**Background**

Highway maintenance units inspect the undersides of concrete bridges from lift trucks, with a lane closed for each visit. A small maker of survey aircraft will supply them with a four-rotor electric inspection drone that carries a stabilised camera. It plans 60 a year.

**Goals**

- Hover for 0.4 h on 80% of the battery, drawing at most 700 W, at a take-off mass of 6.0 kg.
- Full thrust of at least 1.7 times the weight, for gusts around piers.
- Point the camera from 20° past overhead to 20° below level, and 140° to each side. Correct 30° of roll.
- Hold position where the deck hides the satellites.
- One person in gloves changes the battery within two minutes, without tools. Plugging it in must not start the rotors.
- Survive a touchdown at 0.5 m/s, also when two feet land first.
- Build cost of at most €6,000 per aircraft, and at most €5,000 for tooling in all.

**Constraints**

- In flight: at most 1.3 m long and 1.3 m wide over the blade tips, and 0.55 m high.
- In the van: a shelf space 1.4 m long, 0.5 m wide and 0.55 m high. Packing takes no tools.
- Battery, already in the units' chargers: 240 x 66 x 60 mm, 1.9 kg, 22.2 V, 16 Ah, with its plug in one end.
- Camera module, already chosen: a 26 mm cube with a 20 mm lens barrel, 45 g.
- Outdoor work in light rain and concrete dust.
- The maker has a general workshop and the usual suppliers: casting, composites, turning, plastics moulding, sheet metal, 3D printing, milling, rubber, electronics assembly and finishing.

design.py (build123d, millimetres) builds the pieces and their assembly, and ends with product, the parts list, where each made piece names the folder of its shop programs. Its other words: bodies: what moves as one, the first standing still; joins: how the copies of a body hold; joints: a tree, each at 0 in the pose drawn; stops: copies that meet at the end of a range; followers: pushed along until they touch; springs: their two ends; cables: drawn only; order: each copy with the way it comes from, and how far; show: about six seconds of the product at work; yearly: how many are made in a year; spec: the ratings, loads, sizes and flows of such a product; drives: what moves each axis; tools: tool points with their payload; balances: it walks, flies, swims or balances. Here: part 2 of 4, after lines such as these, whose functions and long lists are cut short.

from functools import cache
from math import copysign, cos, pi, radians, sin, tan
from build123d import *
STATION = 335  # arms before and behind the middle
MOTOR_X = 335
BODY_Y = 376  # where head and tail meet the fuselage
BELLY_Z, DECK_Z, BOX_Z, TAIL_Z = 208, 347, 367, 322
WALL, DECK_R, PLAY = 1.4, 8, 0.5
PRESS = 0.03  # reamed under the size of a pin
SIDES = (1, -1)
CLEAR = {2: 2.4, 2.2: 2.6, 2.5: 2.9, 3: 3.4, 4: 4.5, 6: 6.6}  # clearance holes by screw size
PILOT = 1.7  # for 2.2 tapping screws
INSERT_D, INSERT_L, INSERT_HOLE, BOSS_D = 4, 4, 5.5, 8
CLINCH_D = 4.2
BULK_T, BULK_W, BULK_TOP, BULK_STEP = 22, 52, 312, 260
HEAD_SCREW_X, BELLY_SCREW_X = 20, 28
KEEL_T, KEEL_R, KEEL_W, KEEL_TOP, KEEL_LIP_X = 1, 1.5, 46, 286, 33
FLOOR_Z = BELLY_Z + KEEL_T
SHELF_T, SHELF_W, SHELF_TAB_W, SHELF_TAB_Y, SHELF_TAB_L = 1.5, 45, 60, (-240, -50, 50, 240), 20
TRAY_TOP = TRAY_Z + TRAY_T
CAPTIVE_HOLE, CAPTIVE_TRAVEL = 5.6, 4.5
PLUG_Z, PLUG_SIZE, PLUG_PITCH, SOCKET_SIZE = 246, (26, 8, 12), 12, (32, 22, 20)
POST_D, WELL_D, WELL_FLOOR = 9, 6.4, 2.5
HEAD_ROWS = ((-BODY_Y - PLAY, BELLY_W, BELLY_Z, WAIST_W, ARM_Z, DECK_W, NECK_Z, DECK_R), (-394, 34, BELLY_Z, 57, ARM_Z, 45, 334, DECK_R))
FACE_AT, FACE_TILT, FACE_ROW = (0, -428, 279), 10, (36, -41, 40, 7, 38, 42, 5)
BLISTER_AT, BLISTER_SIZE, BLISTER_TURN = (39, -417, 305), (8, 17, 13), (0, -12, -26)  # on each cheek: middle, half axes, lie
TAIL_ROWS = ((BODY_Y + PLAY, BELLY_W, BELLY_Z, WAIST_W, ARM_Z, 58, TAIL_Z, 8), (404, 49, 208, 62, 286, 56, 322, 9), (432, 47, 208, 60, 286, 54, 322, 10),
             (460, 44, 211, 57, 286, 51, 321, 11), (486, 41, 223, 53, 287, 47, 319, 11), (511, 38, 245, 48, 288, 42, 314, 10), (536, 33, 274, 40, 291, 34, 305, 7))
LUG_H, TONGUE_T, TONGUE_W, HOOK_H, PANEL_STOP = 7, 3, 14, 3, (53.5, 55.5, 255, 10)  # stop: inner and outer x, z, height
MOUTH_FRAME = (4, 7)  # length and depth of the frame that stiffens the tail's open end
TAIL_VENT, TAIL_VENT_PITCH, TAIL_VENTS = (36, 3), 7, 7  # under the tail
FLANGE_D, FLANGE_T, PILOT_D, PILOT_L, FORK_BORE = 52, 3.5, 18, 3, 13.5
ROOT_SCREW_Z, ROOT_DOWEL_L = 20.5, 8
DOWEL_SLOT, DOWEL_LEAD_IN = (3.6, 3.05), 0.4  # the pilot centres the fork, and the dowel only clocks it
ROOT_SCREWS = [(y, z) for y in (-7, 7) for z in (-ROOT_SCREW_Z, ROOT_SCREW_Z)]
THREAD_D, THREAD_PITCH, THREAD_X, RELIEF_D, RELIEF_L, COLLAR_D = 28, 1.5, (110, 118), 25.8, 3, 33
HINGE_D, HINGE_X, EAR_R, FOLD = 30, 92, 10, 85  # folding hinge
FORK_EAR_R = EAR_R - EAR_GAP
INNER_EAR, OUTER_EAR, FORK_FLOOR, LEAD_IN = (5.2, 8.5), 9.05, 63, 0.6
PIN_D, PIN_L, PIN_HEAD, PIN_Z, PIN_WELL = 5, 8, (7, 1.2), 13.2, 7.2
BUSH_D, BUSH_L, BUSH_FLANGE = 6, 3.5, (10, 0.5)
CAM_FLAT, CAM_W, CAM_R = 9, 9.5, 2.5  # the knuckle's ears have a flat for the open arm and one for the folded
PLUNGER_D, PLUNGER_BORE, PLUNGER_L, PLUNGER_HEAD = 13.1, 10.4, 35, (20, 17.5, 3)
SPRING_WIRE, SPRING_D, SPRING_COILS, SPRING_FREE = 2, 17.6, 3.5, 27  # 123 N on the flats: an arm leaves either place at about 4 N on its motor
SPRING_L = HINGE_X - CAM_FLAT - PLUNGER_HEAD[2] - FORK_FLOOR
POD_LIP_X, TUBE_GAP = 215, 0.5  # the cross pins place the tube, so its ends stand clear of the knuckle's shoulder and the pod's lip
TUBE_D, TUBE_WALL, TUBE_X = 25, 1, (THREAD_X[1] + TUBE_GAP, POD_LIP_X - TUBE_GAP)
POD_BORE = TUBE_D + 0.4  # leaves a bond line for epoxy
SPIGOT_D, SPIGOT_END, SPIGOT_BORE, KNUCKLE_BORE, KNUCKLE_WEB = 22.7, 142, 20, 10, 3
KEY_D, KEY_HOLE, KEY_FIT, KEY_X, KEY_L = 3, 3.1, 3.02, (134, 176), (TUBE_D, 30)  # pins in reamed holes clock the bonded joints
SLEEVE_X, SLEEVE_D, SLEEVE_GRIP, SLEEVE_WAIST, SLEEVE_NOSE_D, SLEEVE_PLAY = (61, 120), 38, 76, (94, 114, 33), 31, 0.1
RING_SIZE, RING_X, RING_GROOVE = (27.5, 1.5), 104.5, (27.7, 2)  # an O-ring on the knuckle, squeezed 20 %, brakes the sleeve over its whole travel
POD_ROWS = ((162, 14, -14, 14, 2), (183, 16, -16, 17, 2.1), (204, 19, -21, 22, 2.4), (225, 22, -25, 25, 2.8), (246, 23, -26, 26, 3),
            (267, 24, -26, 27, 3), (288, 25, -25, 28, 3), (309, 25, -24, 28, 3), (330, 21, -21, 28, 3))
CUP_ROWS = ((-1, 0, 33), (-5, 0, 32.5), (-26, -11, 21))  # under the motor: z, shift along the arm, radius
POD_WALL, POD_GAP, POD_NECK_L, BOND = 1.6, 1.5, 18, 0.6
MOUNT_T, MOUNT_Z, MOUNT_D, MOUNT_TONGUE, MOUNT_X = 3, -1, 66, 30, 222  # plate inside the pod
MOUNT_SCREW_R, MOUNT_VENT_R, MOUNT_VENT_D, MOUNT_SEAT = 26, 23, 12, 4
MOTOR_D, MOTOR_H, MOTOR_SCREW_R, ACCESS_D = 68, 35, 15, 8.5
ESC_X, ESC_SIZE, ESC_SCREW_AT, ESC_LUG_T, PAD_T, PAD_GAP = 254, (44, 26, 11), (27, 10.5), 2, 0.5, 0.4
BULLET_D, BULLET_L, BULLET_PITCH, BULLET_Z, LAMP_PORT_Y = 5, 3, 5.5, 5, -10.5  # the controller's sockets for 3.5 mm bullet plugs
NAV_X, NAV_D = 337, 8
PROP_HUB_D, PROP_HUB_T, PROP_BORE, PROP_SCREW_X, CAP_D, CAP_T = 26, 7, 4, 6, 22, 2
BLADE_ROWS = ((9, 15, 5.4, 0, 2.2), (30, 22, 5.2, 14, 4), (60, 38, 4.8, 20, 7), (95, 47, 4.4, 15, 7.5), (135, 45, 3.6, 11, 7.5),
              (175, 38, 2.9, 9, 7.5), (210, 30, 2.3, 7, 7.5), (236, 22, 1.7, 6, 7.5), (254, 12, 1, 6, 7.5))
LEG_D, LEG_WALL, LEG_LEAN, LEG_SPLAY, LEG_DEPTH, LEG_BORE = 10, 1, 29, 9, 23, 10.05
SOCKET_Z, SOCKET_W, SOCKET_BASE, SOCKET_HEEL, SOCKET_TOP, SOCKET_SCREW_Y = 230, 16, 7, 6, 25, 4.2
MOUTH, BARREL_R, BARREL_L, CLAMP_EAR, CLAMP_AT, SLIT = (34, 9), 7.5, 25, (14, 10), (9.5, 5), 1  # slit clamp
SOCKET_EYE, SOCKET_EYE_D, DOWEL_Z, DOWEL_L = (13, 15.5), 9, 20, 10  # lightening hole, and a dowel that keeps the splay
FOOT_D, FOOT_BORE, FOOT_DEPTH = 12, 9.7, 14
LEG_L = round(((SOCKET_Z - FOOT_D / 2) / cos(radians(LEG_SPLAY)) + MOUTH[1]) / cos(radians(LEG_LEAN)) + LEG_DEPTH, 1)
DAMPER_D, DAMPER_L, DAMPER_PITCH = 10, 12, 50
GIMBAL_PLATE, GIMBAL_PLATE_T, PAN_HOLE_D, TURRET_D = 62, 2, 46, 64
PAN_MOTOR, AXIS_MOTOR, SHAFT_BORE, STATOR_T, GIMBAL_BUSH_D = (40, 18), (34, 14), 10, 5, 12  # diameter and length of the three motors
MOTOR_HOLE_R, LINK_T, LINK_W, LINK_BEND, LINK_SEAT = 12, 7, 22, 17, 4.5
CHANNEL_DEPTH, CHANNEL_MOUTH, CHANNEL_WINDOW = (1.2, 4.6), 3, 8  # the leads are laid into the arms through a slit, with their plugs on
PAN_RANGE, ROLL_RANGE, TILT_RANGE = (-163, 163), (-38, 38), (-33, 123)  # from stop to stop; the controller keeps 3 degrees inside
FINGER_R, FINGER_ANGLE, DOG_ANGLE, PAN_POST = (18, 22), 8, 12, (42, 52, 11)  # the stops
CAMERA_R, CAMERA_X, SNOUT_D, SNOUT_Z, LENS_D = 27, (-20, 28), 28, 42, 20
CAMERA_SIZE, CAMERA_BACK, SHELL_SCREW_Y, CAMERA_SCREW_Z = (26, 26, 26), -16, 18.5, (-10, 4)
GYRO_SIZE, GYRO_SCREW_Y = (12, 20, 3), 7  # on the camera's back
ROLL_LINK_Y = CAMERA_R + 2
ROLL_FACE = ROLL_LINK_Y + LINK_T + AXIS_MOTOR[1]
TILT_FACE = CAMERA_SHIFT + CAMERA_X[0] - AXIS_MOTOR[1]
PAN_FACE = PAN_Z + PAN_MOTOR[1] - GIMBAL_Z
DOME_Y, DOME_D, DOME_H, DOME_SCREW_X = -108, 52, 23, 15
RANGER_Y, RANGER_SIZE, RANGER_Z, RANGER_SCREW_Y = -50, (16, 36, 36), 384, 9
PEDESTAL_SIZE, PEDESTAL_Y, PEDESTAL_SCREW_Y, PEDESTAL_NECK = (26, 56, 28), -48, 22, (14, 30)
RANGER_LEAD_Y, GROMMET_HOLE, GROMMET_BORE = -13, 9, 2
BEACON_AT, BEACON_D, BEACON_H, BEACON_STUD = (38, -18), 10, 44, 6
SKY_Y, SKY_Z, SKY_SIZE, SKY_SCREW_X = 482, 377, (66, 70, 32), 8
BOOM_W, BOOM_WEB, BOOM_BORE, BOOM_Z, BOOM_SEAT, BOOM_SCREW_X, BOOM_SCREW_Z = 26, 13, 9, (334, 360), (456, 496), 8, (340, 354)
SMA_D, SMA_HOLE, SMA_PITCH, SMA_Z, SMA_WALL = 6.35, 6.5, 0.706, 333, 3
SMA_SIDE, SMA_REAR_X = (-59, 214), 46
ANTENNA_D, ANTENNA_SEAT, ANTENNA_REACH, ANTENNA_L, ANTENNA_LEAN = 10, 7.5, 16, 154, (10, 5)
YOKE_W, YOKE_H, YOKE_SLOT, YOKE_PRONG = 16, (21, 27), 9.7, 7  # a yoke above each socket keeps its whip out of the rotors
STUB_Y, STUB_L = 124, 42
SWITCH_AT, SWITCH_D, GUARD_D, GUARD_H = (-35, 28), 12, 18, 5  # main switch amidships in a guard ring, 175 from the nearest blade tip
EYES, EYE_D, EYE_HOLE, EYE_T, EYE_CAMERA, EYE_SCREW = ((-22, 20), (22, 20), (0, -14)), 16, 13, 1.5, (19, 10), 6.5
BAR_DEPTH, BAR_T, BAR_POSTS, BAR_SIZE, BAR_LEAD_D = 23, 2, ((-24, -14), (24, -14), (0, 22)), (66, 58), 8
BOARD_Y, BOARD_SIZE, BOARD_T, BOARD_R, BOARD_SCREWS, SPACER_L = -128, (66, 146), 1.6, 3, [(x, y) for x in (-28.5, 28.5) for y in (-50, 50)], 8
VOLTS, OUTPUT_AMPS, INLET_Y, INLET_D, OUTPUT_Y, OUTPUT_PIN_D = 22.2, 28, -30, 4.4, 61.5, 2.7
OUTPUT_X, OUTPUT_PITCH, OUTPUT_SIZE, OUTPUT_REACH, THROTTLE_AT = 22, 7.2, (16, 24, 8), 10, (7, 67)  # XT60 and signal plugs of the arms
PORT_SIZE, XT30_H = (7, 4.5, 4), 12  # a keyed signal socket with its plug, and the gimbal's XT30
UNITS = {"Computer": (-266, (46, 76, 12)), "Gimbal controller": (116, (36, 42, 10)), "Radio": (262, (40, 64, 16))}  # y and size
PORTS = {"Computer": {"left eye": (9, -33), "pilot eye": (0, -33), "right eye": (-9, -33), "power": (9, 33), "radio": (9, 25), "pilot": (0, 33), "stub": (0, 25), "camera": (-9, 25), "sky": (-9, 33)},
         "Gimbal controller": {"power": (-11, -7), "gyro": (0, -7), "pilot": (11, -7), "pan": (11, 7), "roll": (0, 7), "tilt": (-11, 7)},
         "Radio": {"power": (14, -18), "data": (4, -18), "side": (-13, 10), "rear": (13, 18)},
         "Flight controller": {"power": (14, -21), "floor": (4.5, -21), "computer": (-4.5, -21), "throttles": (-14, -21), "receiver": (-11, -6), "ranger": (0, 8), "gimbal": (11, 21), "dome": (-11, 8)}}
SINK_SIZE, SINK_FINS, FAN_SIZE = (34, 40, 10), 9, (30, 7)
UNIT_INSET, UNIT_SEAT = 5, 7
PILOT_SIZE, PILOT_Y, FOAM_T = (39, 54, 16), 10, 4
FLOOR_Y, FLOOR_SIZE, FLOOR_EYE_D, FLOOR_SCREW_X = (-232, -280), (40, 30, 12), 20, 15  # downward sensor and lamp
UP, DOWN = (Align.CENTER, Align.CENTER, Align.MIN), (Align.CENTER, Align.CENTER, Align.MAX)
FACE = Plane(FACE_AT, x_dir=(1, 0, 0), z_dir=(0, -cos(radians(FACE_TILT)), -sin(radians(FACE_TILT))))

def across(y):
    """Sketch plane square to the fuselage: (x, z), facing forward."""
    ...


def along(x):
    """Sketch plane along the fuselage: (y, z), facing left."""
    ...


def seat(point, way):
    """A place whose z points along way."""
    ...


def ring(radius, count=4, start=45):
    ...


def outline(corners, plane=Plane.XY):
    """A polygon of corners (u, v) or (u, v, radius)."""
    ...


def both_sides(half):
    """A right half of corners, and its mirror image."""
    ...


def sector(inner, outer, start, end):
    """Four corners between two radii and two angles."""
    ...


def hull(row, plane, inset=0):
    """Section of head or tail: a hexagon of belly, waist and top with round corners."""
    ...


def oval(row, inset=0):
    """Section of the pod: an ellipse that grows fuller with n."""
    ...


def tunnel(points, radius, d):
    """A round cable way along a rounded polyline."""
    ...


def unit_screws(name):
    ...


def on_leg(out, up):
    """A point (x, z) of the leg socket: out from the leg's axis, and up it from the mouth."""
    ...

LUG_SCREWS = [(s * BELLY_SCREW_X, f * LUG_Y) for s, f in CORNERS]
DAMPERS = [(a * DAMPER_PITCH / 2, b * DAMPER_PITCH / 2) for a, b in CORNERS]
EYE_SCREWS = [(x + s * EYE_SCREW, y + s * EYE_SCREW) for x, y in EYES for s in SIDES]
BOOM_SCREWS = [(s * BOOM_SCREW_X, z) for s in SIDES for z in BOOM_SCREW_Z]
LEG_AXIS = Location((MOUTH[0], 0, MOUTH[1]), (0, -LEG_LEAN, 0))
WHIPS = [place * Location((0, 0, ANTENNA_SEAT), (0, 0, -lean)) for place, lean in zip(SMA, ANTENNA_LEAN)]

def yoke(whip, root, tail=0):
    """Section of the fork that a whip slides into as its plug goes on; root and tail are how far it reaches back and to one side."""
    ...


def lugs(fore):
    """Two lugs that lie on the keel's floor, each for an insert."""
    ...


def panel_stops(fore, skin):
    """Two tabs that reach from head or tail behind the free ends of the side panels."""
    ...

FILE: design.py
def make_head():
    """Flat leaning face with three eyes, a chamfered chin, and cheeks and brow that widen to the fuselage."""
    (y0, *neck), (y1, *chin) = HEAD_ROWS
    blister = Location(BLISTER_AT, BLISTER_TURN) * scale(Sphere(1), BLISTER_SIZE)
    with BuildPart() as skin:
        loft([hull(neck, across(y0)), hull(chin, across(y1)), hull(FACE_ROW, FACE)], ruled=True)
    with BuildPart() as ribs:
        for s in SIDES:
            extrude(outline([(y0, BULK_TOP), (y0, DECK_Z), (y1, DECK_Z), (y1, BULK_TOP + 14), (y0 - 8, BULK_TOP)], along(s * (HEAD_SCREW_X + TONGUE_W / 2 - 1))), 1, both=True)
        add(skin.part, mode=Mode.INTERSECT)
    with BuildPart() as head:
        add(skin.part)
        add([blister, mirror(blister, Plane.YZ, mode=Mode.PRIVATE)])
        loft([hull(neck, across(y0), WALL), hull(chin, across(y1 + 0.5), WALL + 0.2), hull(FACE_ROW, FACE.offset(-2 * EYE_T), WALL)], ruled=True, mode=Mode.SUBTRACT)
        add(ribs.part)
        for s in SIDES:
            extrude(Pos(s * HEAD_SCREW_X, 0, BULK_TOP) * outline(both_sides([(TONGUE_W / 2, y0 - 8), (TONGUE_W / 2, -STATION + 6, 4)])), TONGUE_T)
        with Locations(*((s * HEAD_SCREW_X, -STATION, BULK_TOP) for s in SIDES)):
            Hole(CLEAR[3] / 2, TONGUE_T)
        add(lugs(-1))
        add(panel_stops(-1, skin.part))
        with BuildSketch(FACE.offset(-EYE_T)), Locations(*BAR_POSTS):
            Circle(BOSS_D / 2)
        extrude(amount=EYE_T - BAR_DEPTH)
        with Locations(FACE.offset(-BAR_DEPTH)), Locations(*BAR_POSTS):
            Hole(INSERT_D / 2, INSERT_HOLE)
        with Locations(FACE), Locations(*EYES):
            CounterBoreHole(EYE_HOLE / 2, (EYE_D + BOND) / 2, EYE_T, 2 * EYE_T + 1)
    return head.part


def make_tail_door():
    """Angled tail: it hooks over the rear bulkhead and is held down by two captive thumb screws; it shuts only on a tray that is home, and backs up the latch."""
    (rim, *mouth), hook = TAIL_ROWS[0], STATION - BULK_T / 2
    with BuildPart() as skin:
        loft([hull(row, across(y)) for y, *row in TAIL_ROWS])
    with BuildPart() as frame:
        extrude(hull(mouth, across(rim), WALL / 2), -MOUTH_FRAME[0])
        extrude(hull(mouth, across(rim), MOUTH_FRAME[1]), -MOUTH_FRAME[0], mode=Mode.SUBTRACT)
    with BuildPart() as tail:
        add(skin.part)
        loft([hull(row, across(y - WALL * (y == TAIL_ROWS[-1][0])), WALL + (y > 470) * 0.3) for y, *row in TAIL_ROWS], mode=Mode.SUBTRACT)
        add(frame.part)
        add(lugs(1))
        add(panel_stops(1, skin.part))
        with Locations(*((x - copysign(2, x), y - 3.5, FLOOR_Z + LUG_H - 1) for x, y in LUG_SCREWS[2:])):
            Box(BOSS_D - 1, 3, TRAY_TOP + 3 - FLOOR_Z - LUG_H, align=UP)
        low, high = BULK_TOP, BULK_TOP + TONGUE_T
        for s in SIDES:
            extrude(outline([(hook - 4, BULK_TOP - HOOK_H), (hook - 1, BULK_TOP - HOOK_H), (hook, BULK_TOP - HOOK_H + 1), (hook, low), (rim, low), (rim + 24, TAIL_Z - 1),
                             (rim, TAIL_Z - 1), (rim, high), (hook - 4, high, 2)], along(s * HEAD_SCREW_X)), TONGUE_W / 2, both=True)
        with BuildSketch(Plane.XY.offset(BELLY_Z - 1)), Locations((0, TAIL_ROWS[2][0])), GridLocations(TAIL_VENT_PITCH, 0, TAIL_VENTS, 1):
            SlotOverall(*TAIL_VENT, rotation=90)
        extrude(amount=6, mode=Mode.SUBTRACT)
    return tail.part


def make_eye_window():
    with BuildPart() as window:
        Cylinder(EYE_D / 2, EYE_T, align=UP)
    return window.part


def make_camera_bar():
    """Keeps the stereo pair and the piloting camera in line."""
    with BuildPart() as bar:
        with BuildSketch():
            with Locations((0, 3)):
                RectangleRounded(*BAR_SIZE, 5)
            with Locations(*EYES):
                Circle(BAR_LEAD_D / 2, mode=Mode.SUBTRACT)
            with Locations(*EYE_SCREWS):
                Circle(CLEAR[2] / 2, mode=Mode.SUBTRACT)
            with Locations(*BAR_POSTS):
                Circle(CLEAR[3] / 2, mode=Mode.SUBTRACT)
            with Locations((0, 3)):
                SlotOverall(54, 9, mode=Mode.SUBTRACT)
        extrude(amount=BAR_T)
    return bar.part


def make_pedestal():
    """Lifts the upward rangefinder clear of the satellite dome."""
    width, length, height = PEDESTAL_SIZE
    top = RANGER_Z - DECK_Z
    with BuildPart() as pedestal:
        with Locations((0, PEDESTAL_Y)):
            Box(width, length, height, align=UP)
        fillet(pedestal.edges().filter_by_position(Axis.Z, 1, height), 4)
        with BuildSketch(Plane.XY.offset(height)), Locations((0, RANGER_Y)):
            RectangleRounded(*PEDESTAL_NECK, 4)
        extrude(amount=top - height)
        with BuildSketch(), Locations((0, PEDESTAL_Y)):
            RectangleRounded(width - 2 * WALL, 2 * PEDESTAL_SCREW_Y - BOSS_D, 2)
        extrude(amount=height - 2 * WALL, mode=Mode.SUBTRACT)
        with Locations(*(seat((0, RANGER_Y + s * RANGER_SCREW_Y, 0), (0, 0, -1)) for s in SIDES)):
            CounterBoreHole(CLEAR[3] / 2, WELL_D / 2, top - 4, top)
        with Locations(*((0, PEDESTAL_Y + s * PEDESTAL_SCREW_Y) for s in SIDES)):
            Hole(INSERT_D / 2, INSERT_HOLE)
    return pedestal.part


BOOM_WAY = [(0, BODY_Y - 1, sum(BOOM_Z) / 2), (0, BODY_Y + 24, sum(BOOM_Z) / 2), (0, SKY_Y - 14, SKY_Z - 14), (0, SKY_Y - 14, SKY_Z + 1)]


def make_sensor_boom():
    """Carries the upward camera over the tail, with its leads inside, and the rear whip's yoke on an arm."""
    with BuildPart() as boom:
        extrude(outline([(BODY_Y, BOOM_Z[0]), (BODY_Y + 30, BOOM_Z[0] + 3, 30), (SKY_Y - 8, SKY_Z - 23, 8), (BOOM_SEAT[1], SKY_Z - 4), (BOOM_SEAT[1], SKY_Z), (BOOM_SEAT[0], SKY_Z),
                         (BOOM_SEAT[0], SKY_Z - 8, 4), (BODY_Y + 30, BOOM_Z[1] - 2, 30), (BODY_Y, BOOM_Z[1])], Plane.YZ), BOOM_W / 2, both=True)
        for s in SIDES:
            extrude(outline([(BODY_Y + 10, BOOM_Z[0] - 5), (SKY_Y - 3, BOOM_Z[0] - 5), (SKY_Y - 3, SKY_Z - 4, 3), (BODY_Y + 10, SKY_Z - 4)], along(s * BOOM_WEB / 2)), s * BOOM_W, mode=Mode.SUBTRACT)
        extrude(yoke(WHIPS[1], SMA_WALL - ANTENNA_SEAT, SMA_REAR_X - BOOM_W / 2), YOKE_H[1] - YOKE_H[0])
        add(tunnel(BOOM_WAY, 10, BOOM_BORE), mode=Mode.SUBTRACT)
        with Locations(*(seat((x, BODY_Y, z), (0, 1, 0)) for x, z in BOOM_SCREWS)):
            Hole(INSERT_D / 2, INSERT_HOLE)
        with Locations(*(seat((s * SKY_SCREW_X, SKY_Y + 4, SKY_Z - 30), (0, 0, -1)) for s in SIDES)):
            CounterBoreHole(CLEAR[3] / 2, WELL_D / 2, 26, 30)
    return boom.part


# ================================================================ arm
def fork_profile():
    """Turned outline (x, radius): pilot, flange, the collar that the lock sleeve seats on, and the barrel of the ears."""
    x0, x1, end = BULK_W - PILOT_L, BULK_W + FLANGE_T, HINGE_X + FORK_EAR_R
    pilot, barrel = (PILOT_D - 0.04) / 2, HINGE_D / 2
    return [(x0, pilot - 0.4), (x0 + 0.4, pilot), (BULK_W, pilot), (BULK_W, FLANGE_D / 2), (x1, FLANGE_D / 2), (x1, COLLAR_D / 2), (SLEEVE_X[0], COLLAR_D / 2), (SLEEVE_X[0], barrel),
            (end - 0.5, barrel), (end, barrel - 0.5)]


def fork_ear_waste():
    """What is milled off the ears on the folding side; the flat that is left stops the folded arm."""
    c, s, far = cos(radians(FOLD)), sin(radians(FOLD)), HINGE_D
    corner = (HINGE_X + FORK_EAR_R, FORK_EAR_R * tan(radians(FOLD / 2)))
    root = (FORK_FLOOR, corner[1] + (corner[0] - FORK_FLOOR) * c / s)
    return [(corner[0], -1), (*corner, FORK_EAR_R), root, (FORK_FLOOR, far), (corner[0] + 5, far), (corner[0] + 5, -1)]


def fork_dowel_slots():
    """The upper one takes the dowel, on either side of the aircraft: (y, z)."""
    with BuildSketch() as slots, Locations(*((0, s * ROOT_SCREW_Z) for s in SIDES)):
        SlotOverall(*DOWEL_SLOT, rotation=90)
    return slots.sketch


def make_root_fork():
    profile, tip = fork_profile(), HINGE_X + FORK_EAR_R
    with BuildPart() as fork:
        revolve(outline([(profile[0][0], FORK_BORE / 2), *profile, (profile[-1][0], FORK_BORE / 2)]), Axis.X)
        slot = [(FORK_FLOOR, OUTER_EAR), (tip - LEAD_IN, OUTER_EAR), (tip + 1, OUTER_EAR + LEAD_IN + 1)]
        extrude(outline([*slot, *((x, -z) for x, z in reversed(slot))], Plane.XZ), HINGE_D, both=True, mode=Mode.SUBTRACT)
        extrude(outline(fork_ear_waste()), HINGE_D, both=True, mode=Mode.SUBTRACT)
        with Locations(*(seat((HINGE_X, 0, s * HINGE_D / 2), (0, 0, s)) for s in SIDES)):
            CounterBoreHole(PIN_D / 2, PIN_WELL / 2, HINGE_D / 2 - PIN_Z, HINGE_D / 2)
        with Locations(*(seat((BULK_W, y, z), (1, 0, 0)) for y, z in ROOT_SCREWS)):
            Hole(CLEAR[4] / 2, FLANGE_T)
        extrude(along(BULK_W) * fork_dowel_slots(), FLANGE_T, mode=Mode.SUBTRACT)
        chamfer(fork.edges(Select.LAST).group_by(Axis.X)[0], DOWEL_LEAD_IN)
    return fork.part


def pin_profile():
    """Turned outline (x, radius), from the top of the head to the tip."""
    r, (head, t) = (PIN_D - 0.03) / 2, PIN_HEAD
    return [(-t, head / 2), (0, head / 2), (0, r), (PIN_L - 0.5, r), (PIN_L, r - 0.5)]


def make_hinge_pin():
    """Slips into the fork with retaining compound; its head keeps the tip out of the leads, and the lock sleeve covers it."""
    with BuildPart() as pin:
        revolve(outline([(-PIN_HEAD[1], 0), *pin_profile(), (PIN_L, 0)]), Axis.X)
    return pin.part


def make_fold_plunger():
    """A spring presses its head on the knuckle's ears; its bore keeps the leads off the metal. Drawn from its face, with the stem along z."""
    with BuildPart() as plunger:
        Box(*PLUNGER_HEAD, align=UP)
        Cylinder(PLUNGER_D / 2, PLUNGER_L, align=UP)
        chamfer(plunger.edges().group_by(Axis.Z)[-1], 0.4)
        Hole(PLUNGER_BORE / 2)
    return plunger.part


def make_fold_spring():
    with BuildPart() as spring:
        Cylinder(SPRING_D / 2, SPRING_L, align=UP)
        Hole(SPRING_D / 2 - SPRING_WIRE)
    return spring.part


def knuckle_profile():
    """Turned outline (x, radius): shoulder, relief, the thread for the lock sleeve, and the spigot."""
    (t0, t1), thread = THREAD_X, THREAD_D / 2
    return [(t0 - RELIEF_L, HINGE_D / 2), (t0 - RELIEF_L, RELIEF_D / 2), (t0, RELIEF_D / 2), (t0, thread), (t1 - 1, thread), (t1, thread - 1), (t1, SPIGOT_D / 2),
            (SPIGOT_END - 0.5, SPIGOT_D / 2), (SPIGOT_END, SPIGOT_D / 2 - 0.5)]


def knuckle_ear():
    """A cam: the plunger climbs the corner between the two flats as the arm folds."""
    corner = CAM_FLAT * tan(radians(FOLD / 2))
    run_out = (CAM_W - corner) * tan(radians(FOLD)) - CAM_FLAT
    return outline([(HINGE_X + x, *rest) for x, *rest in ((EAR_R, -CAM_W), (EAR_R, CAM_W), (run_out, CAM_W), (-CAM_FLAT, corner, CAM_R), (-CAM_FLAT, -CAM_W, CAM_R))])


def make_knuckle():
    """Two ears with the leads between them, a shoulder that stops on the fork, a thread for the lock sleeve, and a spigot for the tube."""
    shoulder = HINGE_X + EAR_R
    with BuildPart() as knuckle:
        revolve(outline([(shoulder, KNUCKLE_BORE / 2), (shoulder, HINGE_D / 2), *knuckle_profile(), (SPIGOT_END, SPIGOT_BORE / 2),
                         (shoulder + 2 * KNUCKLE_WEB, SPIGOT_BORE / 2), (shoulder + 2 * KNUCKLE_WEB, KNUCKLE_BORE / 2)]), Axis.X)
        with BuildSketch(along(RING_X)):
            Circle(COLLAR_D / 2)
            Circle(RING_GROOVE[0] / 2, mode=Mode.SUBTRACT)
        extrude(amount=RING_GROOVE[1] / 2, both=True, mode=Mode.SUBTRACT)
        for s in SIDES:
            extrude(Pos(0, 0, s * INNER_EAR[0]) * knuckle_ear(), s * (INNER_EAR[1] - INNER_EAR[0]))
        with Locations(*(seat((HINGE_X, 0, s * INNER_EAR[1]), (0, 0, s)) for s in SIDES)):
            CounterSinkHole(BUSH_D / 2, BUSH_D / 2 + 0.3, INNER_EAR[1], 90)
        with Locations((KEY_X[0], 0)):
            Hole((KEY_D - PRESS) / 2)
    return knuckle.part


def sleeve_outside():
    """Band and waist are both knurled; the hand takes the waist, which stands clear of cover and leg."""
    (x0, x1), (waist_from, waist_to, waist_d) = SLEEVE_X, SLEEVE_WAIST
    return [(x0, SLEEVE_D / 2 - 1), (x0 + 1, SLEEVE_D / 2), (SLEEVE_GRIP, SLEEVE_D / 2), (waist_from, waist_d / 2), (waist_to, waist_d / 2), (x1, SLEEVE_NOSE_D / 2)]


def sleeve_inside():
    """The bore that slides over the hinge, and the thread that runs on the knuckle."""
    (x0, x1), bore = SLEEVE_X, (HINGE_D + SLEEVE_PLAY) / 2
    return [(x0, bore + 0.5), (x0 + 0.5, bore), (THREAD_X[0], bore), (THREAD_X[0], THREAD_D / 2), (x1, THREAD_D / 2)]


def make_lock_sleeve():
    """Screwed home against the fork's collar, it bridges the hinge and pulls its pins tight."""
    with BuildPart() as sleeve:
        revolve(outline([*sleeve_outside(), *sleeve_inside()[::-1]]), Axis.X)
    return sleeve.part


def make_arm_tube():
    with BuildPart() as tube:
        with BuildSketch(along(TUBE_X[0])):
            Circle(TUBE_D / 2)
            Circle(TUBE_D / 2 - TUBE_WALL, mode=Mode.SUBTRACT)
        extrude(amount=TUBE_X[1] - TUBE_X[0])
        with Locations(*((x, 0) for x in KEY_X)):
            Hole(KEY_FIT / 2)
    return tube.part


def cup(inset=0):
    """The chin under the motor."""
    rows = [(z + inset * (1 if z != CUP_ROWS[1][0] else 0), x, r - inset * 1.2) for z, x, r in CUP_ROWS]
    return [Face(Wire.make_circle(r, Plane((MOTOR_X + x, 0, z)))) for z, x, r in rows]


def make_arm_pod():
    """The tapered outer arm: it grips the tube, houses the speed controller and carries the motor mount, which is screwed on from below."""
    bore, lip = POD_BORE / 2, POD_LIP_X + 2
    with BuildPart() as skin:
        loft([oval(row) for row in POD_ROWS])
        loft(cup(), ruled=True)
    with BuildPart() as fittings:
        with Locations(seat((POD_ROWS[1][0] - 5, 0, 0), (1, 0, 0))):
            Cylinder(MOTOR_D / 2, POD_NECK_L, align=UP)
            Cylinder(bore + POD_WALL, lip - POD_ROWS[1][0] + 5, align=UP)
            for size in ((POD_WALL, MOTOR_D), (MOTOR_D, POD_WALL)):
                Box(*size, lip - POD_ROWS[1][0] + 4, align=UP)
        with Locations(*((MOTOR_X + x, y, MOUNT_Z) for x, y in ring(MOUNT_SCREW_R))):
            Cylinder(WELL_D / 2 + POD_WALL, MOTOR_H, align=DOWN)
        with Locations((ESC_X, 0, MOUNT_Z)):
            Box(POD_WALL, MOTOR_D, MOTOR_D, align=DOWN)
    with BuildPart() as room:
        loft([oval(row, POD_WALL) for row in POD_ROWS[1:]])
        loft(cup(POD_WALL), ruled=True)
        add(fittings.part, mode=Mode.SUBTRACT)
    with BuildPart() as pod:
        add(skin.part)
        add(room.part, mode=Mode.SUBTRACT)
        with Locations((MOTOR_X, 0, MOUNT_Z)):
            Cylinder(MOTOR_D / 2 + POD_GAP, MOTOR_H, align=UP, mode=Mode.SUBTRACT)
        with Locations(seat((POD_ROWS[0][0], 0, 0), (-1, 0, 0))):
            CounterSinkHole(bore, bore + 0.4, POD_LIP_X - POD_ROWS[0][0], 90)
            Hole(bore - 2, lip - POD_ROWS[0][0] + 1)
        with Locations((KEY_X[1], 0)):
            Hole(KEY_FIT / 2)
        with Locations(*(seat((MOTOR_X + x, y, MOUNT_Z - MOTOR_H), (0, 0, -1)) for x, y in ring(MOUNT_SCREW_R))):
            CounterBoreHole(CLEAR[3] / 2, WELL_D / 2, MOTOR_H - MOUNT_SEAT, MOTOR_H)
        with Locations(*((MOTOR_X + x, y, MOUNT_Z) for x, y in ring(MOTOR_SCREW_R)), (NAV_X, 0, MOUNT_Z), (ESC_X - 12, 0, MOUNT_Z - 20)):
            Cylinder(ACCESS_D / 2, MOTOR_H, align=DOWN, mode=Mode.SUBTRACT)
    return pod.part


def mount_outline():
    with BuildSketch() as plate:
        with Locations((MOTOR_X, 0)):
            Circle(MOUNT_D / 2)
        add(outline([(MOUNT_X, -MOUNT_TONGUE / 2, 5), (MOTOR_X, -MOUNT_TONGUE / 2), (MOTOR_X, MOUNT_TONGUE / 2), (MOUNT_X, MOUNT_TONGUE / 2, 5)]))
        fillet(plate.vertices().filter_by_position(Axis.X, MOTOR_X - MOUNT_D / 2, MOTOR_X), 5)
    return plate.sketch


MOUNT_VENTS = [(MOTOR_X + x, y) for x, y in [(0, 0), *ring(MOUNT_VENT_R, start=0)]]
ESC_SCREWS = [(ESC_X + s * ESC_SCREW_AT[0], s * ESC_SCREW_AT[1]) for s in SIDES]


def make_motor_mount():
    """Motor base: four M4 on a 30 mm circle. The tongue is the speed controller's heat sink."""
    with BuildPart() as mount:
        extrude(mount_outline(), MOUNT_T)
        with Locations(*MOUNT_VENTS):
            Hole(MOUNT_VENT_D / 2)
        with Locations(*((MOTOR_X + x, y) for x, y in ring(MOTOR_SCREW_R))):
            Hole(CLEAR[4] / 2)
        with Locations(*((MOTOR_X + x, y) for x, y in ring(MOUNT_SCREW_R))):
            Hole(1.5)
        with Locations(*ESC_SCREWS):
            Hole(1)
    return mount.part


def make_propeller_cap():
    """Propeller cap: a plain disc, two M3 at 12 mm."""
    with BuildPart() as cap:
        Cylinder(CAP_D / 2, CAP_T, align=UP)
        with Locations(*((s * PROP_SCREW_X, 0) for s in SIDES)):
            Hole(CLEAR[3] / 2)
    return cap.part


# ================================================================ legs
def socket_outline():
    """(x, z) from the middle of the two screws: base, web, barrel and the clamp's ear."""
    return outline([(0, -SOCKET_HEEL), (SOCKET_BASE, -SOCKET_HEEL, 1), (SOCKET_BASE, on_leg(-BARREL_R, 0)[1], 2.5), on_leg(-BARREL_R, 0), (*on_leg(CLAMP_EAR[0], 0), 2), (*on_leg(*CLAMP_EAR), 3),
                    (*on_leg(BARREL_R, CLAMP_EAR[1] + 6), 6), (*on_leg(BARREL_R, BARREL_L), 1.5), (*on_leg(-BARREL_R, BARREL_L), 1), (SOCKET_BASE + 5, SOCKET_TOP, 8), (0, SOCKET_TOP)])


def make_leg_socket():
    with BuildPart() as socket:
        extrude(Plane.XZ * socket_outline(), SOCKET_W / 2, both=True)
        with Locations(Plane.XZ), Locations(SOCKET_EYE):
            Hole(SOCKET_EYE_D / 2)
        with Locations(LEG_AXIS):
            Cylinder(LEG_BORE / 2, LEG_DEPTH, align=UP, mode=Mode.SUBTRACT)
            Cone(LEG_BORE / 2 + LEAD_IN, LEG_BORE / 2, LEAD_IN, align=UP, mode=Mode.SUBTRACT)
            with Locations((0, 0, LEG_DEPTH)):
                Cone(LEG_D / 2 - 0.1, 0, 0.3 * LEG_D, align=UP, mode=Mode.SUBTRACT)
            Cylinder(LEG_D / 2 - LEG_WALL, BARREL_L + 1, align=UP, mode=Mode.SUBTRACT)
            Box(CLAMP_EAR[0] + 1, SLIT, BARREL_L + 1, align=(Align.MIN, Align.CENTER, Align.MIN), mode=Mode.SUBTRACT)
        with Locations(Plane.XZ), Locations(on_leg(*CLAMP_AT)):
            Hole(1.5)
            Cylinder(CLEAR[3] / 2, SOCKET_W, align=UP, mode=Mode.SUBTRACT)
        with Locations(*(seat((0, s * SOCKET_SCREW_Y, 0), (1, 0, 0)) for s in SIDES)):
            Hole(CLEAR[3] / 2, SOCKET_BASE)
        with Locations(seat((0, 0, DOWEL_Z), (-1, 0, 0))):
            CounterSinkHole((KEY_D - PRESS) / 2, KEY_D / 2 + 0.3, DOWEL_L / 2 + 0.5, 90)
    return socket.part


def make_leg():
    with BuildPart() as leg:
        Cylinder(LEG_D / 2, LEG_L, align=DOWN)
        Hole(LEG_D / 2 - LEG_WALL)
    return leg.part


# ================================================================ gimbal
# An arm's plane, and how far the outer faces of its two legs lie from the point where the axes meet.
PAN_LINK = (Plane((0, 0, 0), x_dir=(0, 1, 0), z_dir=(-1, 0, 0)), ROLL_FACE + LINK_T, -PAN_FACE)
ROLL_LINK = (Plane((0, 0, 0), x_dir=(-1, 0, 0), z_dir=(0, 0, -1)), LINK_T - TILT_FACE, ROLL_LINK_Y + LINK_T)
PAN_SEAT, ROLL_SEAT = seat((0, 0, PAN_FACE), (0, 0, 1)), seat((0, ROLL_FACE, 0), (0, 1, 0))
ROLL_OUT, TILT_SEAT = seat((0, ROLL_LINK_Y + LINK_T, 0), (0, -1, 0)), seat((TILT_FACE, 0, 0), (-1, 0, 0))
TILT_OUT = seat((CAMERA_X[0], 0, 0), (1, 0, 0))


def make_gimbal_plate():
    """Camera plate: four M3 on a 50 mm square."""
    with BuildPart() as plate:
        with BuildSketch():
            RectangleRounded(GIMBAL_PLATE, GIMBAL_PLATE, 6)
            Circle(GIMBAL_BUSH_D / 2 + 0.15, mode=Mode.SUBTRACT)
            with Locations(*DAMPERS):
                Circle(CLEAR[3] / 2, mode=Mode.SUBTRACT)
            with Locations(*ring(MOTOR_HOLE_R)):
                Circle(CLEAR[2.5] / 2, mode=Mode.SUBTRACT)
            with Locations(*ring(21, start=0)):
                Circle(6, mode=Mode.SUBTRACT)
        extrude(amount=GIMBAL_PLATE_T)
    return plate.part


def strap(shape, outer, inner):
    """Side view of an L-shaped arm, between two depths under its outer face."""
    plane, u, v = shape
    edge = lambda depth: [(0, v - depth), (u - depth, v - depth, LINK_BEND - depth), (u - depth, 0)]
    return outline(edge(outer) + edge(inner)[::-1], plane)


def dogs(plane, inner, travel):
    """Two lugs, which meet a finger that stands upright at the two ends of the travel."""
    low, high = FINGER_ANGLE - travel[0], -FINGER_ANGLE - travel[1]
    return [outline(sector(inner, FINGER_R[1], *angles), plane) for angles in ((low, low + DOG_ANGLE), (high - DOG_ANGLE, high))]


def link(shape, seats, finger, reach, skirt=None, lugs=None):
    """An L-shaped gimbal arm: a strap between two motor seats (place, diameter), a slit channel for the leads, and a stop finger over the motor that it carries."""
    (plane, u, v), (lip, floor) = shape, CHANNEL_DEPTH
    with BuildPart() as arm:
        extrude(strap(shape, 0, LINK_T), LINK_W / 2, both=True)
        if skirt:
            revolve(skirt, Axis.Z)  # sheds rain from the hole in the deck
        if lugs:
            extrude(lugs, LINK_T)
        for place, d in seats:
            with BuildPart(Plane(place)) as disc:
                Cylinder(d / 2, LINK_T, align=UP)
                fillet(disc.edges().filter_by(GeomType.CIRCLE).sort_by(Axis(place))[-1], 2)
        for inner, length in ((MOTOR_HOLE_R + 2, LINK_T), (FINGER_R[0], reach)):
            extrude(outline(sector(inner, FINGER_R[1], -FINGER_ANGLE, FINGER_ANGLE), finger), length)
        for place, _ in seats:
            with Locations(place), Locations(*((x, y, LINK_T) for x, y in ring(MOTOR_HOLE_R))):
                CounterBoreHole(CLEAR[2.5] / 2, 2.5, LINK_T - LINK_SEAT, LINK_T)
        extrude(strap(shape, lip, floor), SHAFT_BORE / 2, both=True, mode=Mode.SUBTRACT)
        extrude(strap(shape, -3, floor), CHANNEL_MOUTH / 2, both=True, mode=Mode.SUBTRACT)
        for point, run, way, depth in (((0, v), plane.x_dir, -plane.y_dir, floor), ((u, 0), plane.y_dir, -plane.x_dir, LINK_T)):
            with BuildSketch(Plane(plane.from_local_coords(point), x_dir=run, z_dir=way)):
                SlotCenterPoint((1.5, 0), (3, 0), SHAFT_BORE)
            extrude(amount=depth, mode=Mode.SUBTRACT)
        window = sector(LINK_BEND - LINK_T - 3, LINK_BEND - lip - 0.2, 15, 80)  # the carried motor's lead leaves here for its socket
        extrude(plane * Pos(u - LINK_BEND, v - LINK_BEND) * outline(window), CHANNEL_WINDOW / 2, both=True, mode=Mode.SUBTRACT)
    return arm.part


def upright(point, way):
    """A plane square to a level axis, in which angles count from the top."""
    return Plane(point, x_dir=(0, 0, 1), z_dir=way)


def make_pan_arm():
    z, r, rim = PAN_FACE, PAN_MOTOR[0] / 2, TURRET_D / 2
    skirt = outline([(r - 3, z), (rim - 4, z), (rim - 2, z - 2), (rim, z - 2), (rim - 1, z + 2.5, 3), (r - 3, z + LINK_T - 1)], Plane.XZ)
    return link(PAN_LINK, [(PAN_SEAT, PAN_MOTOR[0]), (ROLL_SEAT, AXIS_MOTOR[0])], upright((0, ROLL_FACE + LINK_T, 0), (0, -1, 0)), LINK_T + AXIS_MOTOR[1] + 4, skirt)


def make_roll_arm():
    return link(ROLL_LINK, [(ROLL_OUT, AXIS_MOTOR[0]), (TILT_SEAT, AXIS_MOTOR[0])], upright((TILT_FACE - LINK_T, 0, 0), (1, 0, 0)), LINK_T + AXIS_MOTOR[1] - 1,
                lugs=dogs(upright((0, ROLL_LINK_Y, 0), (0, 1, 0)), MOTOR_HOLE_R + 2, ROLL_RANGE))

@cache
def camera_shell():
    """A drum with a domed cheek and a snout for the lens; two bosses hold the camera, and two posts take the shell's screws."""
    (x0, x1), (width, _, height) = CAMERA_X, CAMERA_SIZE
    drum = lambda t: outline([(x0 + 1.5 * t, 0), (x0 + 1.5 * t, CAMERA_R - t, 6 - t), (x1 - t, CAMERA_R - t, 18 - t), (x1 - t, 0)])
    with BuildPart() as room:
        revolve(drum(WALL), Axis.X)
        with Locations(*(seat((0, s * SHELL_SCREW_Y, 0), (1, 0, 0)) for s in SIDES)):
            Box(BOSS_D, BOSS_D, 2 * CAMERA_R, mode=Mode.SUBTRACT)
        with Locations(*((width / 2, 0, z) for z in CAMERA_SCREW_Z)):
            Box(CAMERA_R, BOSS_D, BOSS_D - 1, align=(Align.MIN, Align.CENTER, Align.CENTER), mode=Mode.SUBTRACT)
    with BuildPart() as shell:
        revolve(drum(0), Axis.X)
        Cylinder(SNOUT_D / 2, SNOUT_Z, align=UP)
        fillet(shell.edges().group_by(Axis.Z)[-1], 2)
        add(room.part, mode=Mode.SUBTRACT)
        Cylinder(LENS_D / 2 + PLAY, SNOUT_Z, align=UP, mode=Mode.SUBTRACT)
    return shell.part


def make_camera_inner_shell():
    with BuildPart() as shell:
        add(camera_shell())
        split(bisect_by=Plane.YZ, keep=Keep.BOTTOM)
        extrude(dogs(upright((CAMERA_X[0] - 4.5, 0, 0), (1, 0, 0)), FINGER_R[0], TILT_RANGE), 5.5)
        with Locations(TILT_OUT):
            Hole(SHAFT_BORE / 2, 2 * WALL)
            with Locations(*ring(MOTOR_HOLE_R)):
                Hole(CLEAR[2.5] / 2, 2 * WALL)
        with Locations(*(seat((0, s * SHELL_SCREW_Y, 0), (1, 0, 0)) for s in SIDES)):
            Hole(PILOT / 2, 8)
    return shell.part


def make_camera_outer_shell():
    with BuildPart() as shell:
        add(camera_shell())
        split(bisect_by=Plane.YZ, keep=Keep.TOP)
        with Locations(*(seat((CAMERA_X[1], s * SHELL_SCREW_Y, 0), (1, 0, 0)) for s in SIDES)):
            CounterBoreHole(CLEAR[2.2] / 2, 2.4, CAMERA_X[1] - 3.5, CAMERA_X[1])
        with Locations(*(seat((CAMERA_X[1], 0, z), (1, 0, 0)) for z in CAMERA_SCREW_Z)):
            CounterBoreHole(CLEAR[2] / 2, 2.2, CAMERA_X[1] - CAMERA_SIZE[0] / 2 - 4, CAMERA_X[1])
    return shell.part


def make_power_board():
    with BuildPart() as board:
        with BuildSketch():
            RectangleRounded(*BOARD_SIZE, BOARD_R)
            with Locations(*BOARD_SCREWS):
                Circle(1.6, mode=Mode.SUBTRACT)
            with Locations((0, INLET_Y)), GridLocations(PLUG_PITCH, 0, 2, 1):
                Circle(INLET_D / 2, mode=Mode.SUBTRACT)
            with GridLocations(2 * OUTPUT_X, 2 * OUTPUT_Y, 2, 2), GridLocations(OUTPUT_PITCH, 0, 2, 1):
                Circle(OUTPUT_PIN_D / 2, mode=Mode.SUBTRACT)
        extrude(amount=BOARD_T)
    return board.part


def make_foam_pad():
    """Keeps the rotors' vibration from the flight controller."""
    with BuildPart() as pad:
        with BuildSketch():
            RectangleRounded(*PILOT_SIZE[:2], 4)
            RectangleRounded(PILOT_SIZE[0] - 16, PILOT_SIZE[1] - 16, 4, mode=Mode.SUBTRACT)
        extrude(amount=FOAM_T)
    return pad.part


# ================================================================ bought parts
HEADS = {("ISO4762", 2): (3.8, 2), ("ISO4762", 2.5): (4.5, 2.5), ("ISO4762", 3): (5.5, 3), ("ISO4762", 4): (7, 4), ("ISO7380", 3): (5.7, 1.65), ("TAPPING", 2.2): (4.2, 1.8)}


@cache
def make_screw(standard, d, length):
    head, height = HEADS[standard, d]
    r = head / 2
    tops = {"ISO7380": [(d / 2, 0), (r, 0), (r, 0.25), (r * 0.8, height * 0.7), (r * 0.45, height), (0, height)]}
    top = tops.get(standard, [(d / 2, 0), (r, 0), (r, height - 0.3), (r - 0.3, height), (0, height)])
    with BuildPart() as screw:
        revolve(outline([(0, -length), (d * 0.38, -length), (d / 2, 0.12 * d - length), *top], Plane.XZ), Axis.Z)
        if standard.startswith("ISO"):
            with BuildSketch(Plane.XY.offset(top[-1][1])):
                RegularPolygon(d / 3, 6, major_radius=False)
            extrude(amount=-0.55 * height, mode=Mode.SUBTRACT)
    return screw.part


def turned(*profile):
    """A part of revolution about z, from its outline (radius, z)."""
    with BuildPart() as part:
        revolve(outline(profile, Plane.XZ), Axis.Z)
    return part.part


def make_insert():
    return turned((1.5, 0), (1.5, -INSERT_L), (INSERT_D / 2, -INSERT_L), (INSERT_D / 2, 0))


def make_clinch_nut():
    return turned((1.5, -0.9), (CLINCH_D / 2, -0.9), (CLINCH_D / 2, 0), (3.15, 0), (3.15, 1.5), (1.5, 1.5))


def make_shelf_nut():
    """Its knurled shank broaches into the laminate, and the unit's screw draws its collar tight."""
    r = (CLINCH_D + PRESS) / 2
    return turned((1.5, 0.1 - SHELF_T), (r, 0.1 - SHELF_T), (r, 0), (2.8, 0), (2.8, 1.5), (1.5, 1.5))


def make_screw_retainer():
    """Clinched into the keel; the thumb screw's knob is crimped over its rim."""
    r = (CAPTIVE_HOLE + PRESS) / 2
    return turned((1.6, 0.1 - KEEL_T), (r, 0.1 - KEEL_T), (r, 0), (3.5, 0), (3.5, 1.2 + CAPTIVE_TRAVEL), (4.2, 1.2 + CAPTIVE_TRAVEL), (4.2, 6.5), (1.6, 6.5))


def make_thumb_screw():
    return turned((0, -5), (1.2, -5), (1.5, -4.7), (1.5, 6.5), (4.4, 6.5), (4.4, 1.2), (3.6, 1.2), (3.6, 0.5), (5.5, 0.5), (5.5, 9, 1), (0, 9))


def make_well_cap():
    r = WELL_D / 2 + 0.15
    return turned((0, 0), (2, 0), (2, -4), (r - 0.5, -4), (r, -3), (r, 0), (POST_D / 2, 0), (POST_D / 2, 1, 0.8), (0, 1))


def make_pin(d, length):
    c = d / 10
    return turned((0, 0), (d / 2 - c, 0), (d / 2, c), (d / 2, length - c), (d / 2 - c, length), (0, length))


def make_bush():
    (flange, t), bore, r = BUSH_FLANGE, PIN_D / 2 + 0.01, (BUSH_D + PRESS) / 2
    return turned((bore, t - BUSH_L), (r - 0.2, t - BUSH_L), (r, t - BUSH_L + 0.4), (r, 0), (flange / 2, 0), (flange / 2, t), (bore + 0.2, t), (bore, t - 0.2))


def make_grommet(wall):
    r, bore = GROMMET_HOLE / 2, GROMMET_BORE / 2
    return turned((bore, -1), (r + 1.5, -1), (r + 1.5, 0), (r, 0), (r, wall), (r + 1.5, wall), (r + 1.5, wall + 1), (bore, wall + 1))


def make_cable_bush(d, length):
    """Keeps leads off the edges of a hole in metal."""
    r, wall = d / 2, 0.8
    with BuildPart() as bush:
        add(turned((r - wall, 1, 0.7), (r + 1.2, 1), (r + 1.2, 0), (r, 0), (r, -length), (r - wall, -length)))
        Box(2, d, 3 * d, align=(Align.CENTER, Align.MIN, Align.CENTER), mode=Mode.SUBTRACT)
    return bush.part


def make_sleeve_ring():
    cord = RING_SIZE[1]
    with BuildPart() as o_ring:
        Torus((RING_SIZE[0] + cord) / 2, cord / 2)
    return o_ring.part


def make_foot():
    r = FOOT_D / 2
    return turned((0, -r), (r, -r, r - 0.1), (r, FOOT_DEPTH), (FOOT_BORE / 2, FOOT_DEPTH), (FOOT_BORE / 2, 0), (0, 0))


def make_damper():
    r, h = DAMPER_D / 2, DAMPER_L
    return turned((0, 5), (1.5, 5), (1.5, 0), (r, 0), (r, 2), (r - 1.2, h / 2, 4), (r, h - 2), (r, h), (1.5, h), (1.5, h - 5), (0, h - 5))


def make_nut(d, across_flats, height):
    with BuildPart() as nut:
        with BuildSketch():
            RegularPolygon(across_flats / 2, 6, major_radius=False)
            Circle(d / 2, mode=Mode.SUBTRACT)
        extrude(amount=height)
    return nut.part


def make_motor_base():
    """Fixed part of the outrunner: skirt, bearing tube and four M4 on a 30 mm circle."""
    r = MOTOR_D / 2
    with BuildPart() as base:
        add(turned((7.5, 0), (r, 0), (r, 8), (r - 1.5, 8), (r - 1.5, 2), (19, 2), (19, 7), (10, 7), (10, 28), (7.5, 28), (7.5, 23), (6.5, 23), (6.5, 8), (7.5, 8)))
        with Locations(*ring(MOTOR_SCREW_R)):
            Hole(2, 6)
        with Locations(*ring(25, 8, 0)):
            Hole(5, 2)
    return base.part


def make_motor_winding():
    """Laminated core with 24 wound teeth."""
    with BuildPart() as winding:
        add(turned((10, 13), (17, 13), (17, 23), (10, 23)))
        with Locations((0, 0, 18)), PolarLocations(22.5, 24):
            Box(11.5, 4, 16)
        with Locations((0, 0, 18)), PolarLocations(29, 24):
            Box(1.8, 6, 10)
    return winding.part


def make_motor_bearing():
    return turned((3.02, 0), (4.4, 0), (4.4, 0.4), (6.4, 0.4), (6.4, 0), (7.5, 0), (7.5, 5), (6.4, 5), (6.4, 4.6), (4.4, 4.6), (4.4, 5), (3.02, 5))


def make_motor_bell():
    """Turning part: shaft with its clip, spoked top, steel ring and 28 magnets."""
    r, h = MOTOR_D / 2, MOTOR_H
    with BuildPart() as bell:
        add(turned((0, 1), (3, 1), (3, 2), (4.3, 2), (4.3, 2.95), (3, 2.95), (3, 28.05), (4.3, 28.05), (4.3, 28.6), (11, 28.6), (11, h - 4), (r - 1.5, h - 5), (r - 1.5, 8.5), (r, 8.5),
                   (r, h - 4), (r - 2, h - 2.5), (PROP_HUB_D / 2, h - 1.5), (PROP_HUB_D / 2, h), (PROP_BORE / 2, h), (PROP_BORE / 2, h + 5), (0, h + 5)))
        with Locations((0, 0, 18)), PolarLocations(r - 2.4, 28):
            Box(2.2, 5.4, 12)
        with BuildSketch(Plane.XY.offset(h)), PolarLocations(0, 8):
            add(outline([(16, -4, 1.5), (28, -9, 2), (28, 9, 2), (16, 4, 1.5)]))
        extrude(amount=-6, mode=Mode.SUBTRACT)
        with Locations(*((s * PROP_SCREW_X, 0, h) for s in SIDES)):
            Hole(1.5, 6)
    return bell.part


def aerofoil(row, hand):
    """Blade section at a radius on +x; hand 1 turns anticlockwise, seen from above."""
    radius, chord, thick, angle, height = row
    c, s = cos(radians(angle)), sin(radians(angle))
    point = lambda u, v: Vector(radius, hand * (u * c - v * s), height + u * s + v * c)
    nose, tail = point(0.45 * chord, 0), point(-0.55 * chord, 0)
    back = Edge.make_spline([nose, point(0.38 * chord, 0.45 * thick), point(0.12 * chord, 0.75 * thick), point(-0.22 * chord, 0.55 * thick), tail], parameters=[0, 0.12, 0.38, 0.68, 1])
    face = Edge.make_spline([tail, point(-0.1 * chord, -0.2 * thick), point(0.34 * chord, -0.25 * thick), nose], parameters=[0, 0.44, 0.86, 1])
    return Face(Wire([back, face]))


def make_propeller(hand):
    with BuildPart() as blade:
        loft([aerofoil(row, hand) for row in BLADE_ROWS])
    with BuildPart() as propeller:
        Cylinder(PROP_HUB_D / 2, PROP_HUB_T, align=UP)
        with PolarLocations(0, 2):
            add(blade.part)
        Hole(PROP_BORE / 2 + 0.02)
        with Locations(*((s * PROP_SCREW_X, 0) for s in SIDES)):
            Hole(1.6)
    return propeller.part


def make_speed_controller():
    """Potted in a finned case; it stands on two lugs, with a thermal pad under it. Supply and throttle plug in at one end, phases and lamp at the other."""
    length, width, height = ESC_SIZE
    with BuildPart() as esc:
        with Locations((ESC_X, 0, PAD_GAP)):
            Box(*ESC_SIZE, align=UP)
        with Locations((ESC_X, 0, PAD_GAP + height)), GridLocations(0, 4, 1, 6):
            Box(length - 8, 2, 2, align=DOWN, mode=Mode.SUBTRACT)
        with Locations(*((x - copysign(1.5, x - ESC_X), y) for x, y in ESC_SCREWS)):
            Box(9, 7, ESC_LUG_T + PAD_GAP, align=UP)
        with Locations(*ESC_SCREWS):
            Hole(CLEAR[2] / 2)
        for s, bullets, signal in ((-1, (-BULLET_PITCH, BULLET_PITCH), 0), (1, (-BULLET_PITCH, 0, BULLET_PITCH), LAMP_PORT_Y)):
            with Locations(*(seat((ESC_X + s * length / 2, y, BULLET_Z), (s, 0, 0)) for y in bullets)):
                Cylinder(BULLET_D / 2, BULLET_L, align=UP)
            with Locations((ESC_X + s * (length + BULLET_L) / 2, signal, BULLET_Z)):
                Box(BULLET_L, 4, 4)
    return esc.part


def make_thermal_pad():
    with BuildPart() as pad:
        Box(ESC_SIZE[0] - 4, ESC_SIZE[1], PAD_T, align=UP)
    return pad.part


def make_navigation_lamp():
    r = NAV_D / 2
    return turned((0, -6), (r + 1, -6, r), (r + 1, 0), (r - 0.05, 0), (r - 0.05, 6), (0, 6))


def make_gimbal_stator(d, length):
    """Base with the encoder and a socket on its rim, wound core and hollow shaft."""
    bore = SHAFT_BORE / 2
    with BuildPart() as stator:
        add(turned((bore, 0), (d / 2, 0), (d / 2, STATOR_T), (d / 2 - 3, STATOR_T), (d / 2 - 3, length - 5.4), (bore + 1.5, length - 5.4), (bore + 1.5, length - 1.5), (bore + 2.5, length - 1.5),
                   (bore + 2.5, length - 0.5), (bore, length - 0.5)))
        with Locations((d / 2 - 1, 0, STATOR_T)):
            Box(PORT_SIZE[2] + 1, *PORT_SIZE[:2], align=(Align.MIN, Align.CENTER, Align.MAX))
        with Locations(*ring(MOTOR_HOLE_R)):
            Hole(1.25, 4.5)
    return stator.part


def make_gimbal_rotor(d, length):
    bore = SHAFT_BORE / 2 + 1.55
    with BuildPart() as rotor:
        add(turned((bore, length - 5.3), (d / 2 - 2.6, length - 5.3), (d / 2 - 2.6, STATOR_T + 0.4), (d / 2, STATOR_T + 0.4), (d / 2, length), (bore + 1.25, length), (bore + 1.25, length - 1.6), (bore, length - 1.6)))
        with Locations(*((x, y, length) for x, y in ring(MOTOR_HOLE_R))):
            Hole(1.25, 4.5)
    return rotor.part


def make_inspection_camera():
    with BuildPart() as camera:
        with Locations((0, 0, CAMERA_BACK)):
            Box(*CAMERA_SIZE, align=UP)
        fillet(camera.edges().filter_by(Axis.X), 2)
        add(turned((0, 0), (LENS_D / 2, 0), (LENS_D / 2, SNOUT_Z - 1), (LENS_D / 2 - 2, SNOUT_Z - 1), (LENS_D / 2 - 2, SNOUT_Z - 3), (0, SNOUT_Z - 2)))
        with Locations((-CAMERA_SIZE[0] / 2, 0)):
            Box(PORT_SIZE[2], *PORT_SIZE[:2], align=(Align.MAX, Align.CENTER, Align.CENTER))
        with Locations(*(seat((CAMERA_SIZE[0] / 2, 0, z), (1, 0, 0)) for z in CAMERA_SCREW_Z), *((0, s * GYRO_SCREW_Y, CAMERA_BACK) for s in SIDES)):
            Hole(1, 5)
    return camera.part


def make_camera_gyro():
    """The inertial unit that the gimbal's loop closes on."""
    with BuildPart() as gyro:
        Box(*GYRO_SIZE, align=DOWN)
        with Locations((-GYRO_SIZE[0] / 2, 0)):
            Box(PORT_SIZE[2], PORT_SIZE[0], GYRO_SIZE[2], align=(Align.MAX, Align.CENTER, Align.MAX))
        with Locations(*((0, s * GYRO_SCREW_Y) for s in SIDES)):
            Hole(CLEAR[2] / 2)
    return gyro.part


def make_eye_camera():
    width, depth = EYE_CAMERA
    with BuildPart() as camera:
        Box(width, width, depth, align=UP)
        Cylinder(EYE_HOLE / 2 - 0.5, BAR_DEPTH - EYE_T - 1, align=UP)
        with Locations(*((s * EYE_SCREW, s * EYE_SCREW) for s in SIDES)):
            Hole(1, 5)
    return camera.part


def cased(size, radius, screws=(), ports=(), edge=0):
    """A bought unit in a case: M3 threads from below, keyed sockets on top."""
    with BuildPart() as unit:
        with BuildSketch():
            RectangleRounded(*size[:2], radius)
        extrude(amount=size[2])
        if edge:
            fillet(unit.edges().group_by(Axis.Z)[-1], edge)
        for x, y in screws:
            with Locations((x, y)):
                Hole(1.5, 5)
        for x, y in ports:
            with Locations((x, y, size[2])):
                Box(*PORT_SIZE, align=UP)
    return unit.part


def make_shelf_unit(name):
    """Screwed to the shelf from above, through the corners of its case."""
    y, size = UNITS[name]
    with BuildPart() as unit:
        add(cased(size, 3, ports=PORTS[name].values()))
        with Locations(*((u, v - y, size[2]) for u, v in unit_screws(name))):
            CounterBoreHole(CLEAR[3] / 2, WELL_D / 2, size[2] - UNIT_SEAT)
    return unit.part


def make_computer():
    height, (fan, fan_t) = UNITS["Computer"][1][2], FAN_SIZE
    with BuildPart() as computer:
        add(make_shelf_unit("Computer"))
        with Locations((0, -4, height)), GridLocations(SINK_SIZE[0] / (SINK_FINS - 1), 0, SINK_FINS, 1):
            Box(1.2, *SINK_SIZE[1:], align=UP)
        with Locations((0, -4, height + SINK_SIZE[2])):
            Box(fan, fan, fan_t, align=UP)
            Cylinder(fan / 2 - 1, fan_t, align=UP, mode=Mode.SUBTRACT)
            Cylinder(fan / 5, fan_t - 1, align=UP)
            with PolarLocations(fan / 3 - 1, 7):
                Box(fan / 3 - 1, 0.8, fan_t - 2, align=UP)
    return computer.part


def make_floor_unit(radius):
    with BuildPart() as unit:
        add(cased(FLOOR_SIZE, radius, [(s * FLOOR_SCREW_X, 0) for s in SIDES], [(0, 0)]))
        Cylinder(FLOOR_EYE_D / 2 - 1, KEEL_T, align=DOWN)
    return unit.part


def make_rangefinder():
    with BuildPart() as ranger:
        add(cased(RANGER_SIZE, 4, [(0, s * RANGER_SCREW_Y) for s in SIDES], edge=3))
        with Locations(*((0, s * RANGER_SCREW_Y, RANGER_SIZE[2]) for s in SIDES)):
            Hole(4.5, 1.5)
    return ranger.part


def make_sky_camera():
    with BuildPart() as unit:
        add(cased(SKY_SIZE, 12, [(s * SKY_SCREW_X, 4) for s in SIDES], edge=6))
        fillet(unit.faces().sort_by(Axis.Z)[0].outer_wire().edges(), 5)
        with Locations((0, -10, SKY_SIZE[2])):
            Hole(9, 2)
        with Locations(*((s * 11, 13, SKY_SIZE[2]) for s in SIDES)):
            Hole(6, 1.5)
    return unit.part


def make_satellite_receiver():
    r = DOME_D / 2
    with BuildPart() as dome:
        add(turned((0, 2), (GROMMET_HOLE / 2 + 2.5, 2), (GROMMET_HOLE / 2 + 2.5, 0), (r, 0), (r, DOME_H - 3, 12), (r / 3, DOME_H, 20), (0, DOME_H)))
        with Locations(*((s * DOME_SCREW_X, 0) for s in SIDES)):
            Hole(1.5, 5)
    return dome.part


def make_beacon():
    r, h = BEACON_D / 2, BEACON_H
    return turned((0, -7), (BEACON_STUD / 2, -7), (BEACON_STUD / 2, 0), (r, 0), (r, h - 18), (r - 1.5, h - 17), (r - 1.5, h - 14), (r, h - 13), (r, h, r - 0.5), (0, h))


def make_antenna_socket():
    """SMA bulkhead socket, 1/4-36, with its flange inside the wall."""
    return turned((0, -7), (2, -7), (2, -2), (4.6, -2), (4.6, 0), (SMA_D / 2, 0), (SMA_D / 2, 13), (0, 13))


def make_antenna():
    """Dipole on a rigid right-angle plug; its coupling nut lies along z, the whip along y."""
    r = ANTENNA_D / 2
    with BuildPart() as antenna:
        add(turned((SMA_D / 2, 0), (r - 0.5, 0), (r - 0.5, 7), (r, 7), (r, ANTENNA_REACH + 1 + r, 3), (0, ANTENNA_REACH + 1 + r), (0, 5.5), (SMA_D / 2, 5.5)))
        with Locations(seat((0, 0, ANTENNA_REACH), (0, 1, 0))):
            add(turned((0, 0), (r - 0.4, 0), (r - 0.4, 45), (r - 1.2, ANTENNA_L, 3), (0, ANTENNA_L)))
    return antenna.part


def make_stub_antenna():
    r = ANTENNA_D / 2
    return turned((SMA_D / 2, 0), (r, 0), (r, 9), (r - 1, STUB_L, 3), (0, STUB_L), (0, 5.5), (SMA_D / 2, 5.5))


def make_arming_switch():
    r = SWITCH_D / 2
    return turned((0, -20), (r - 2, -20), (r - 2, -14), (r, -14), (r, 0), (r + 1, 0), (r + 1, 1.5), (r - 1.5, 1.5), (r - 1.5, 4, 1), (0, 4))
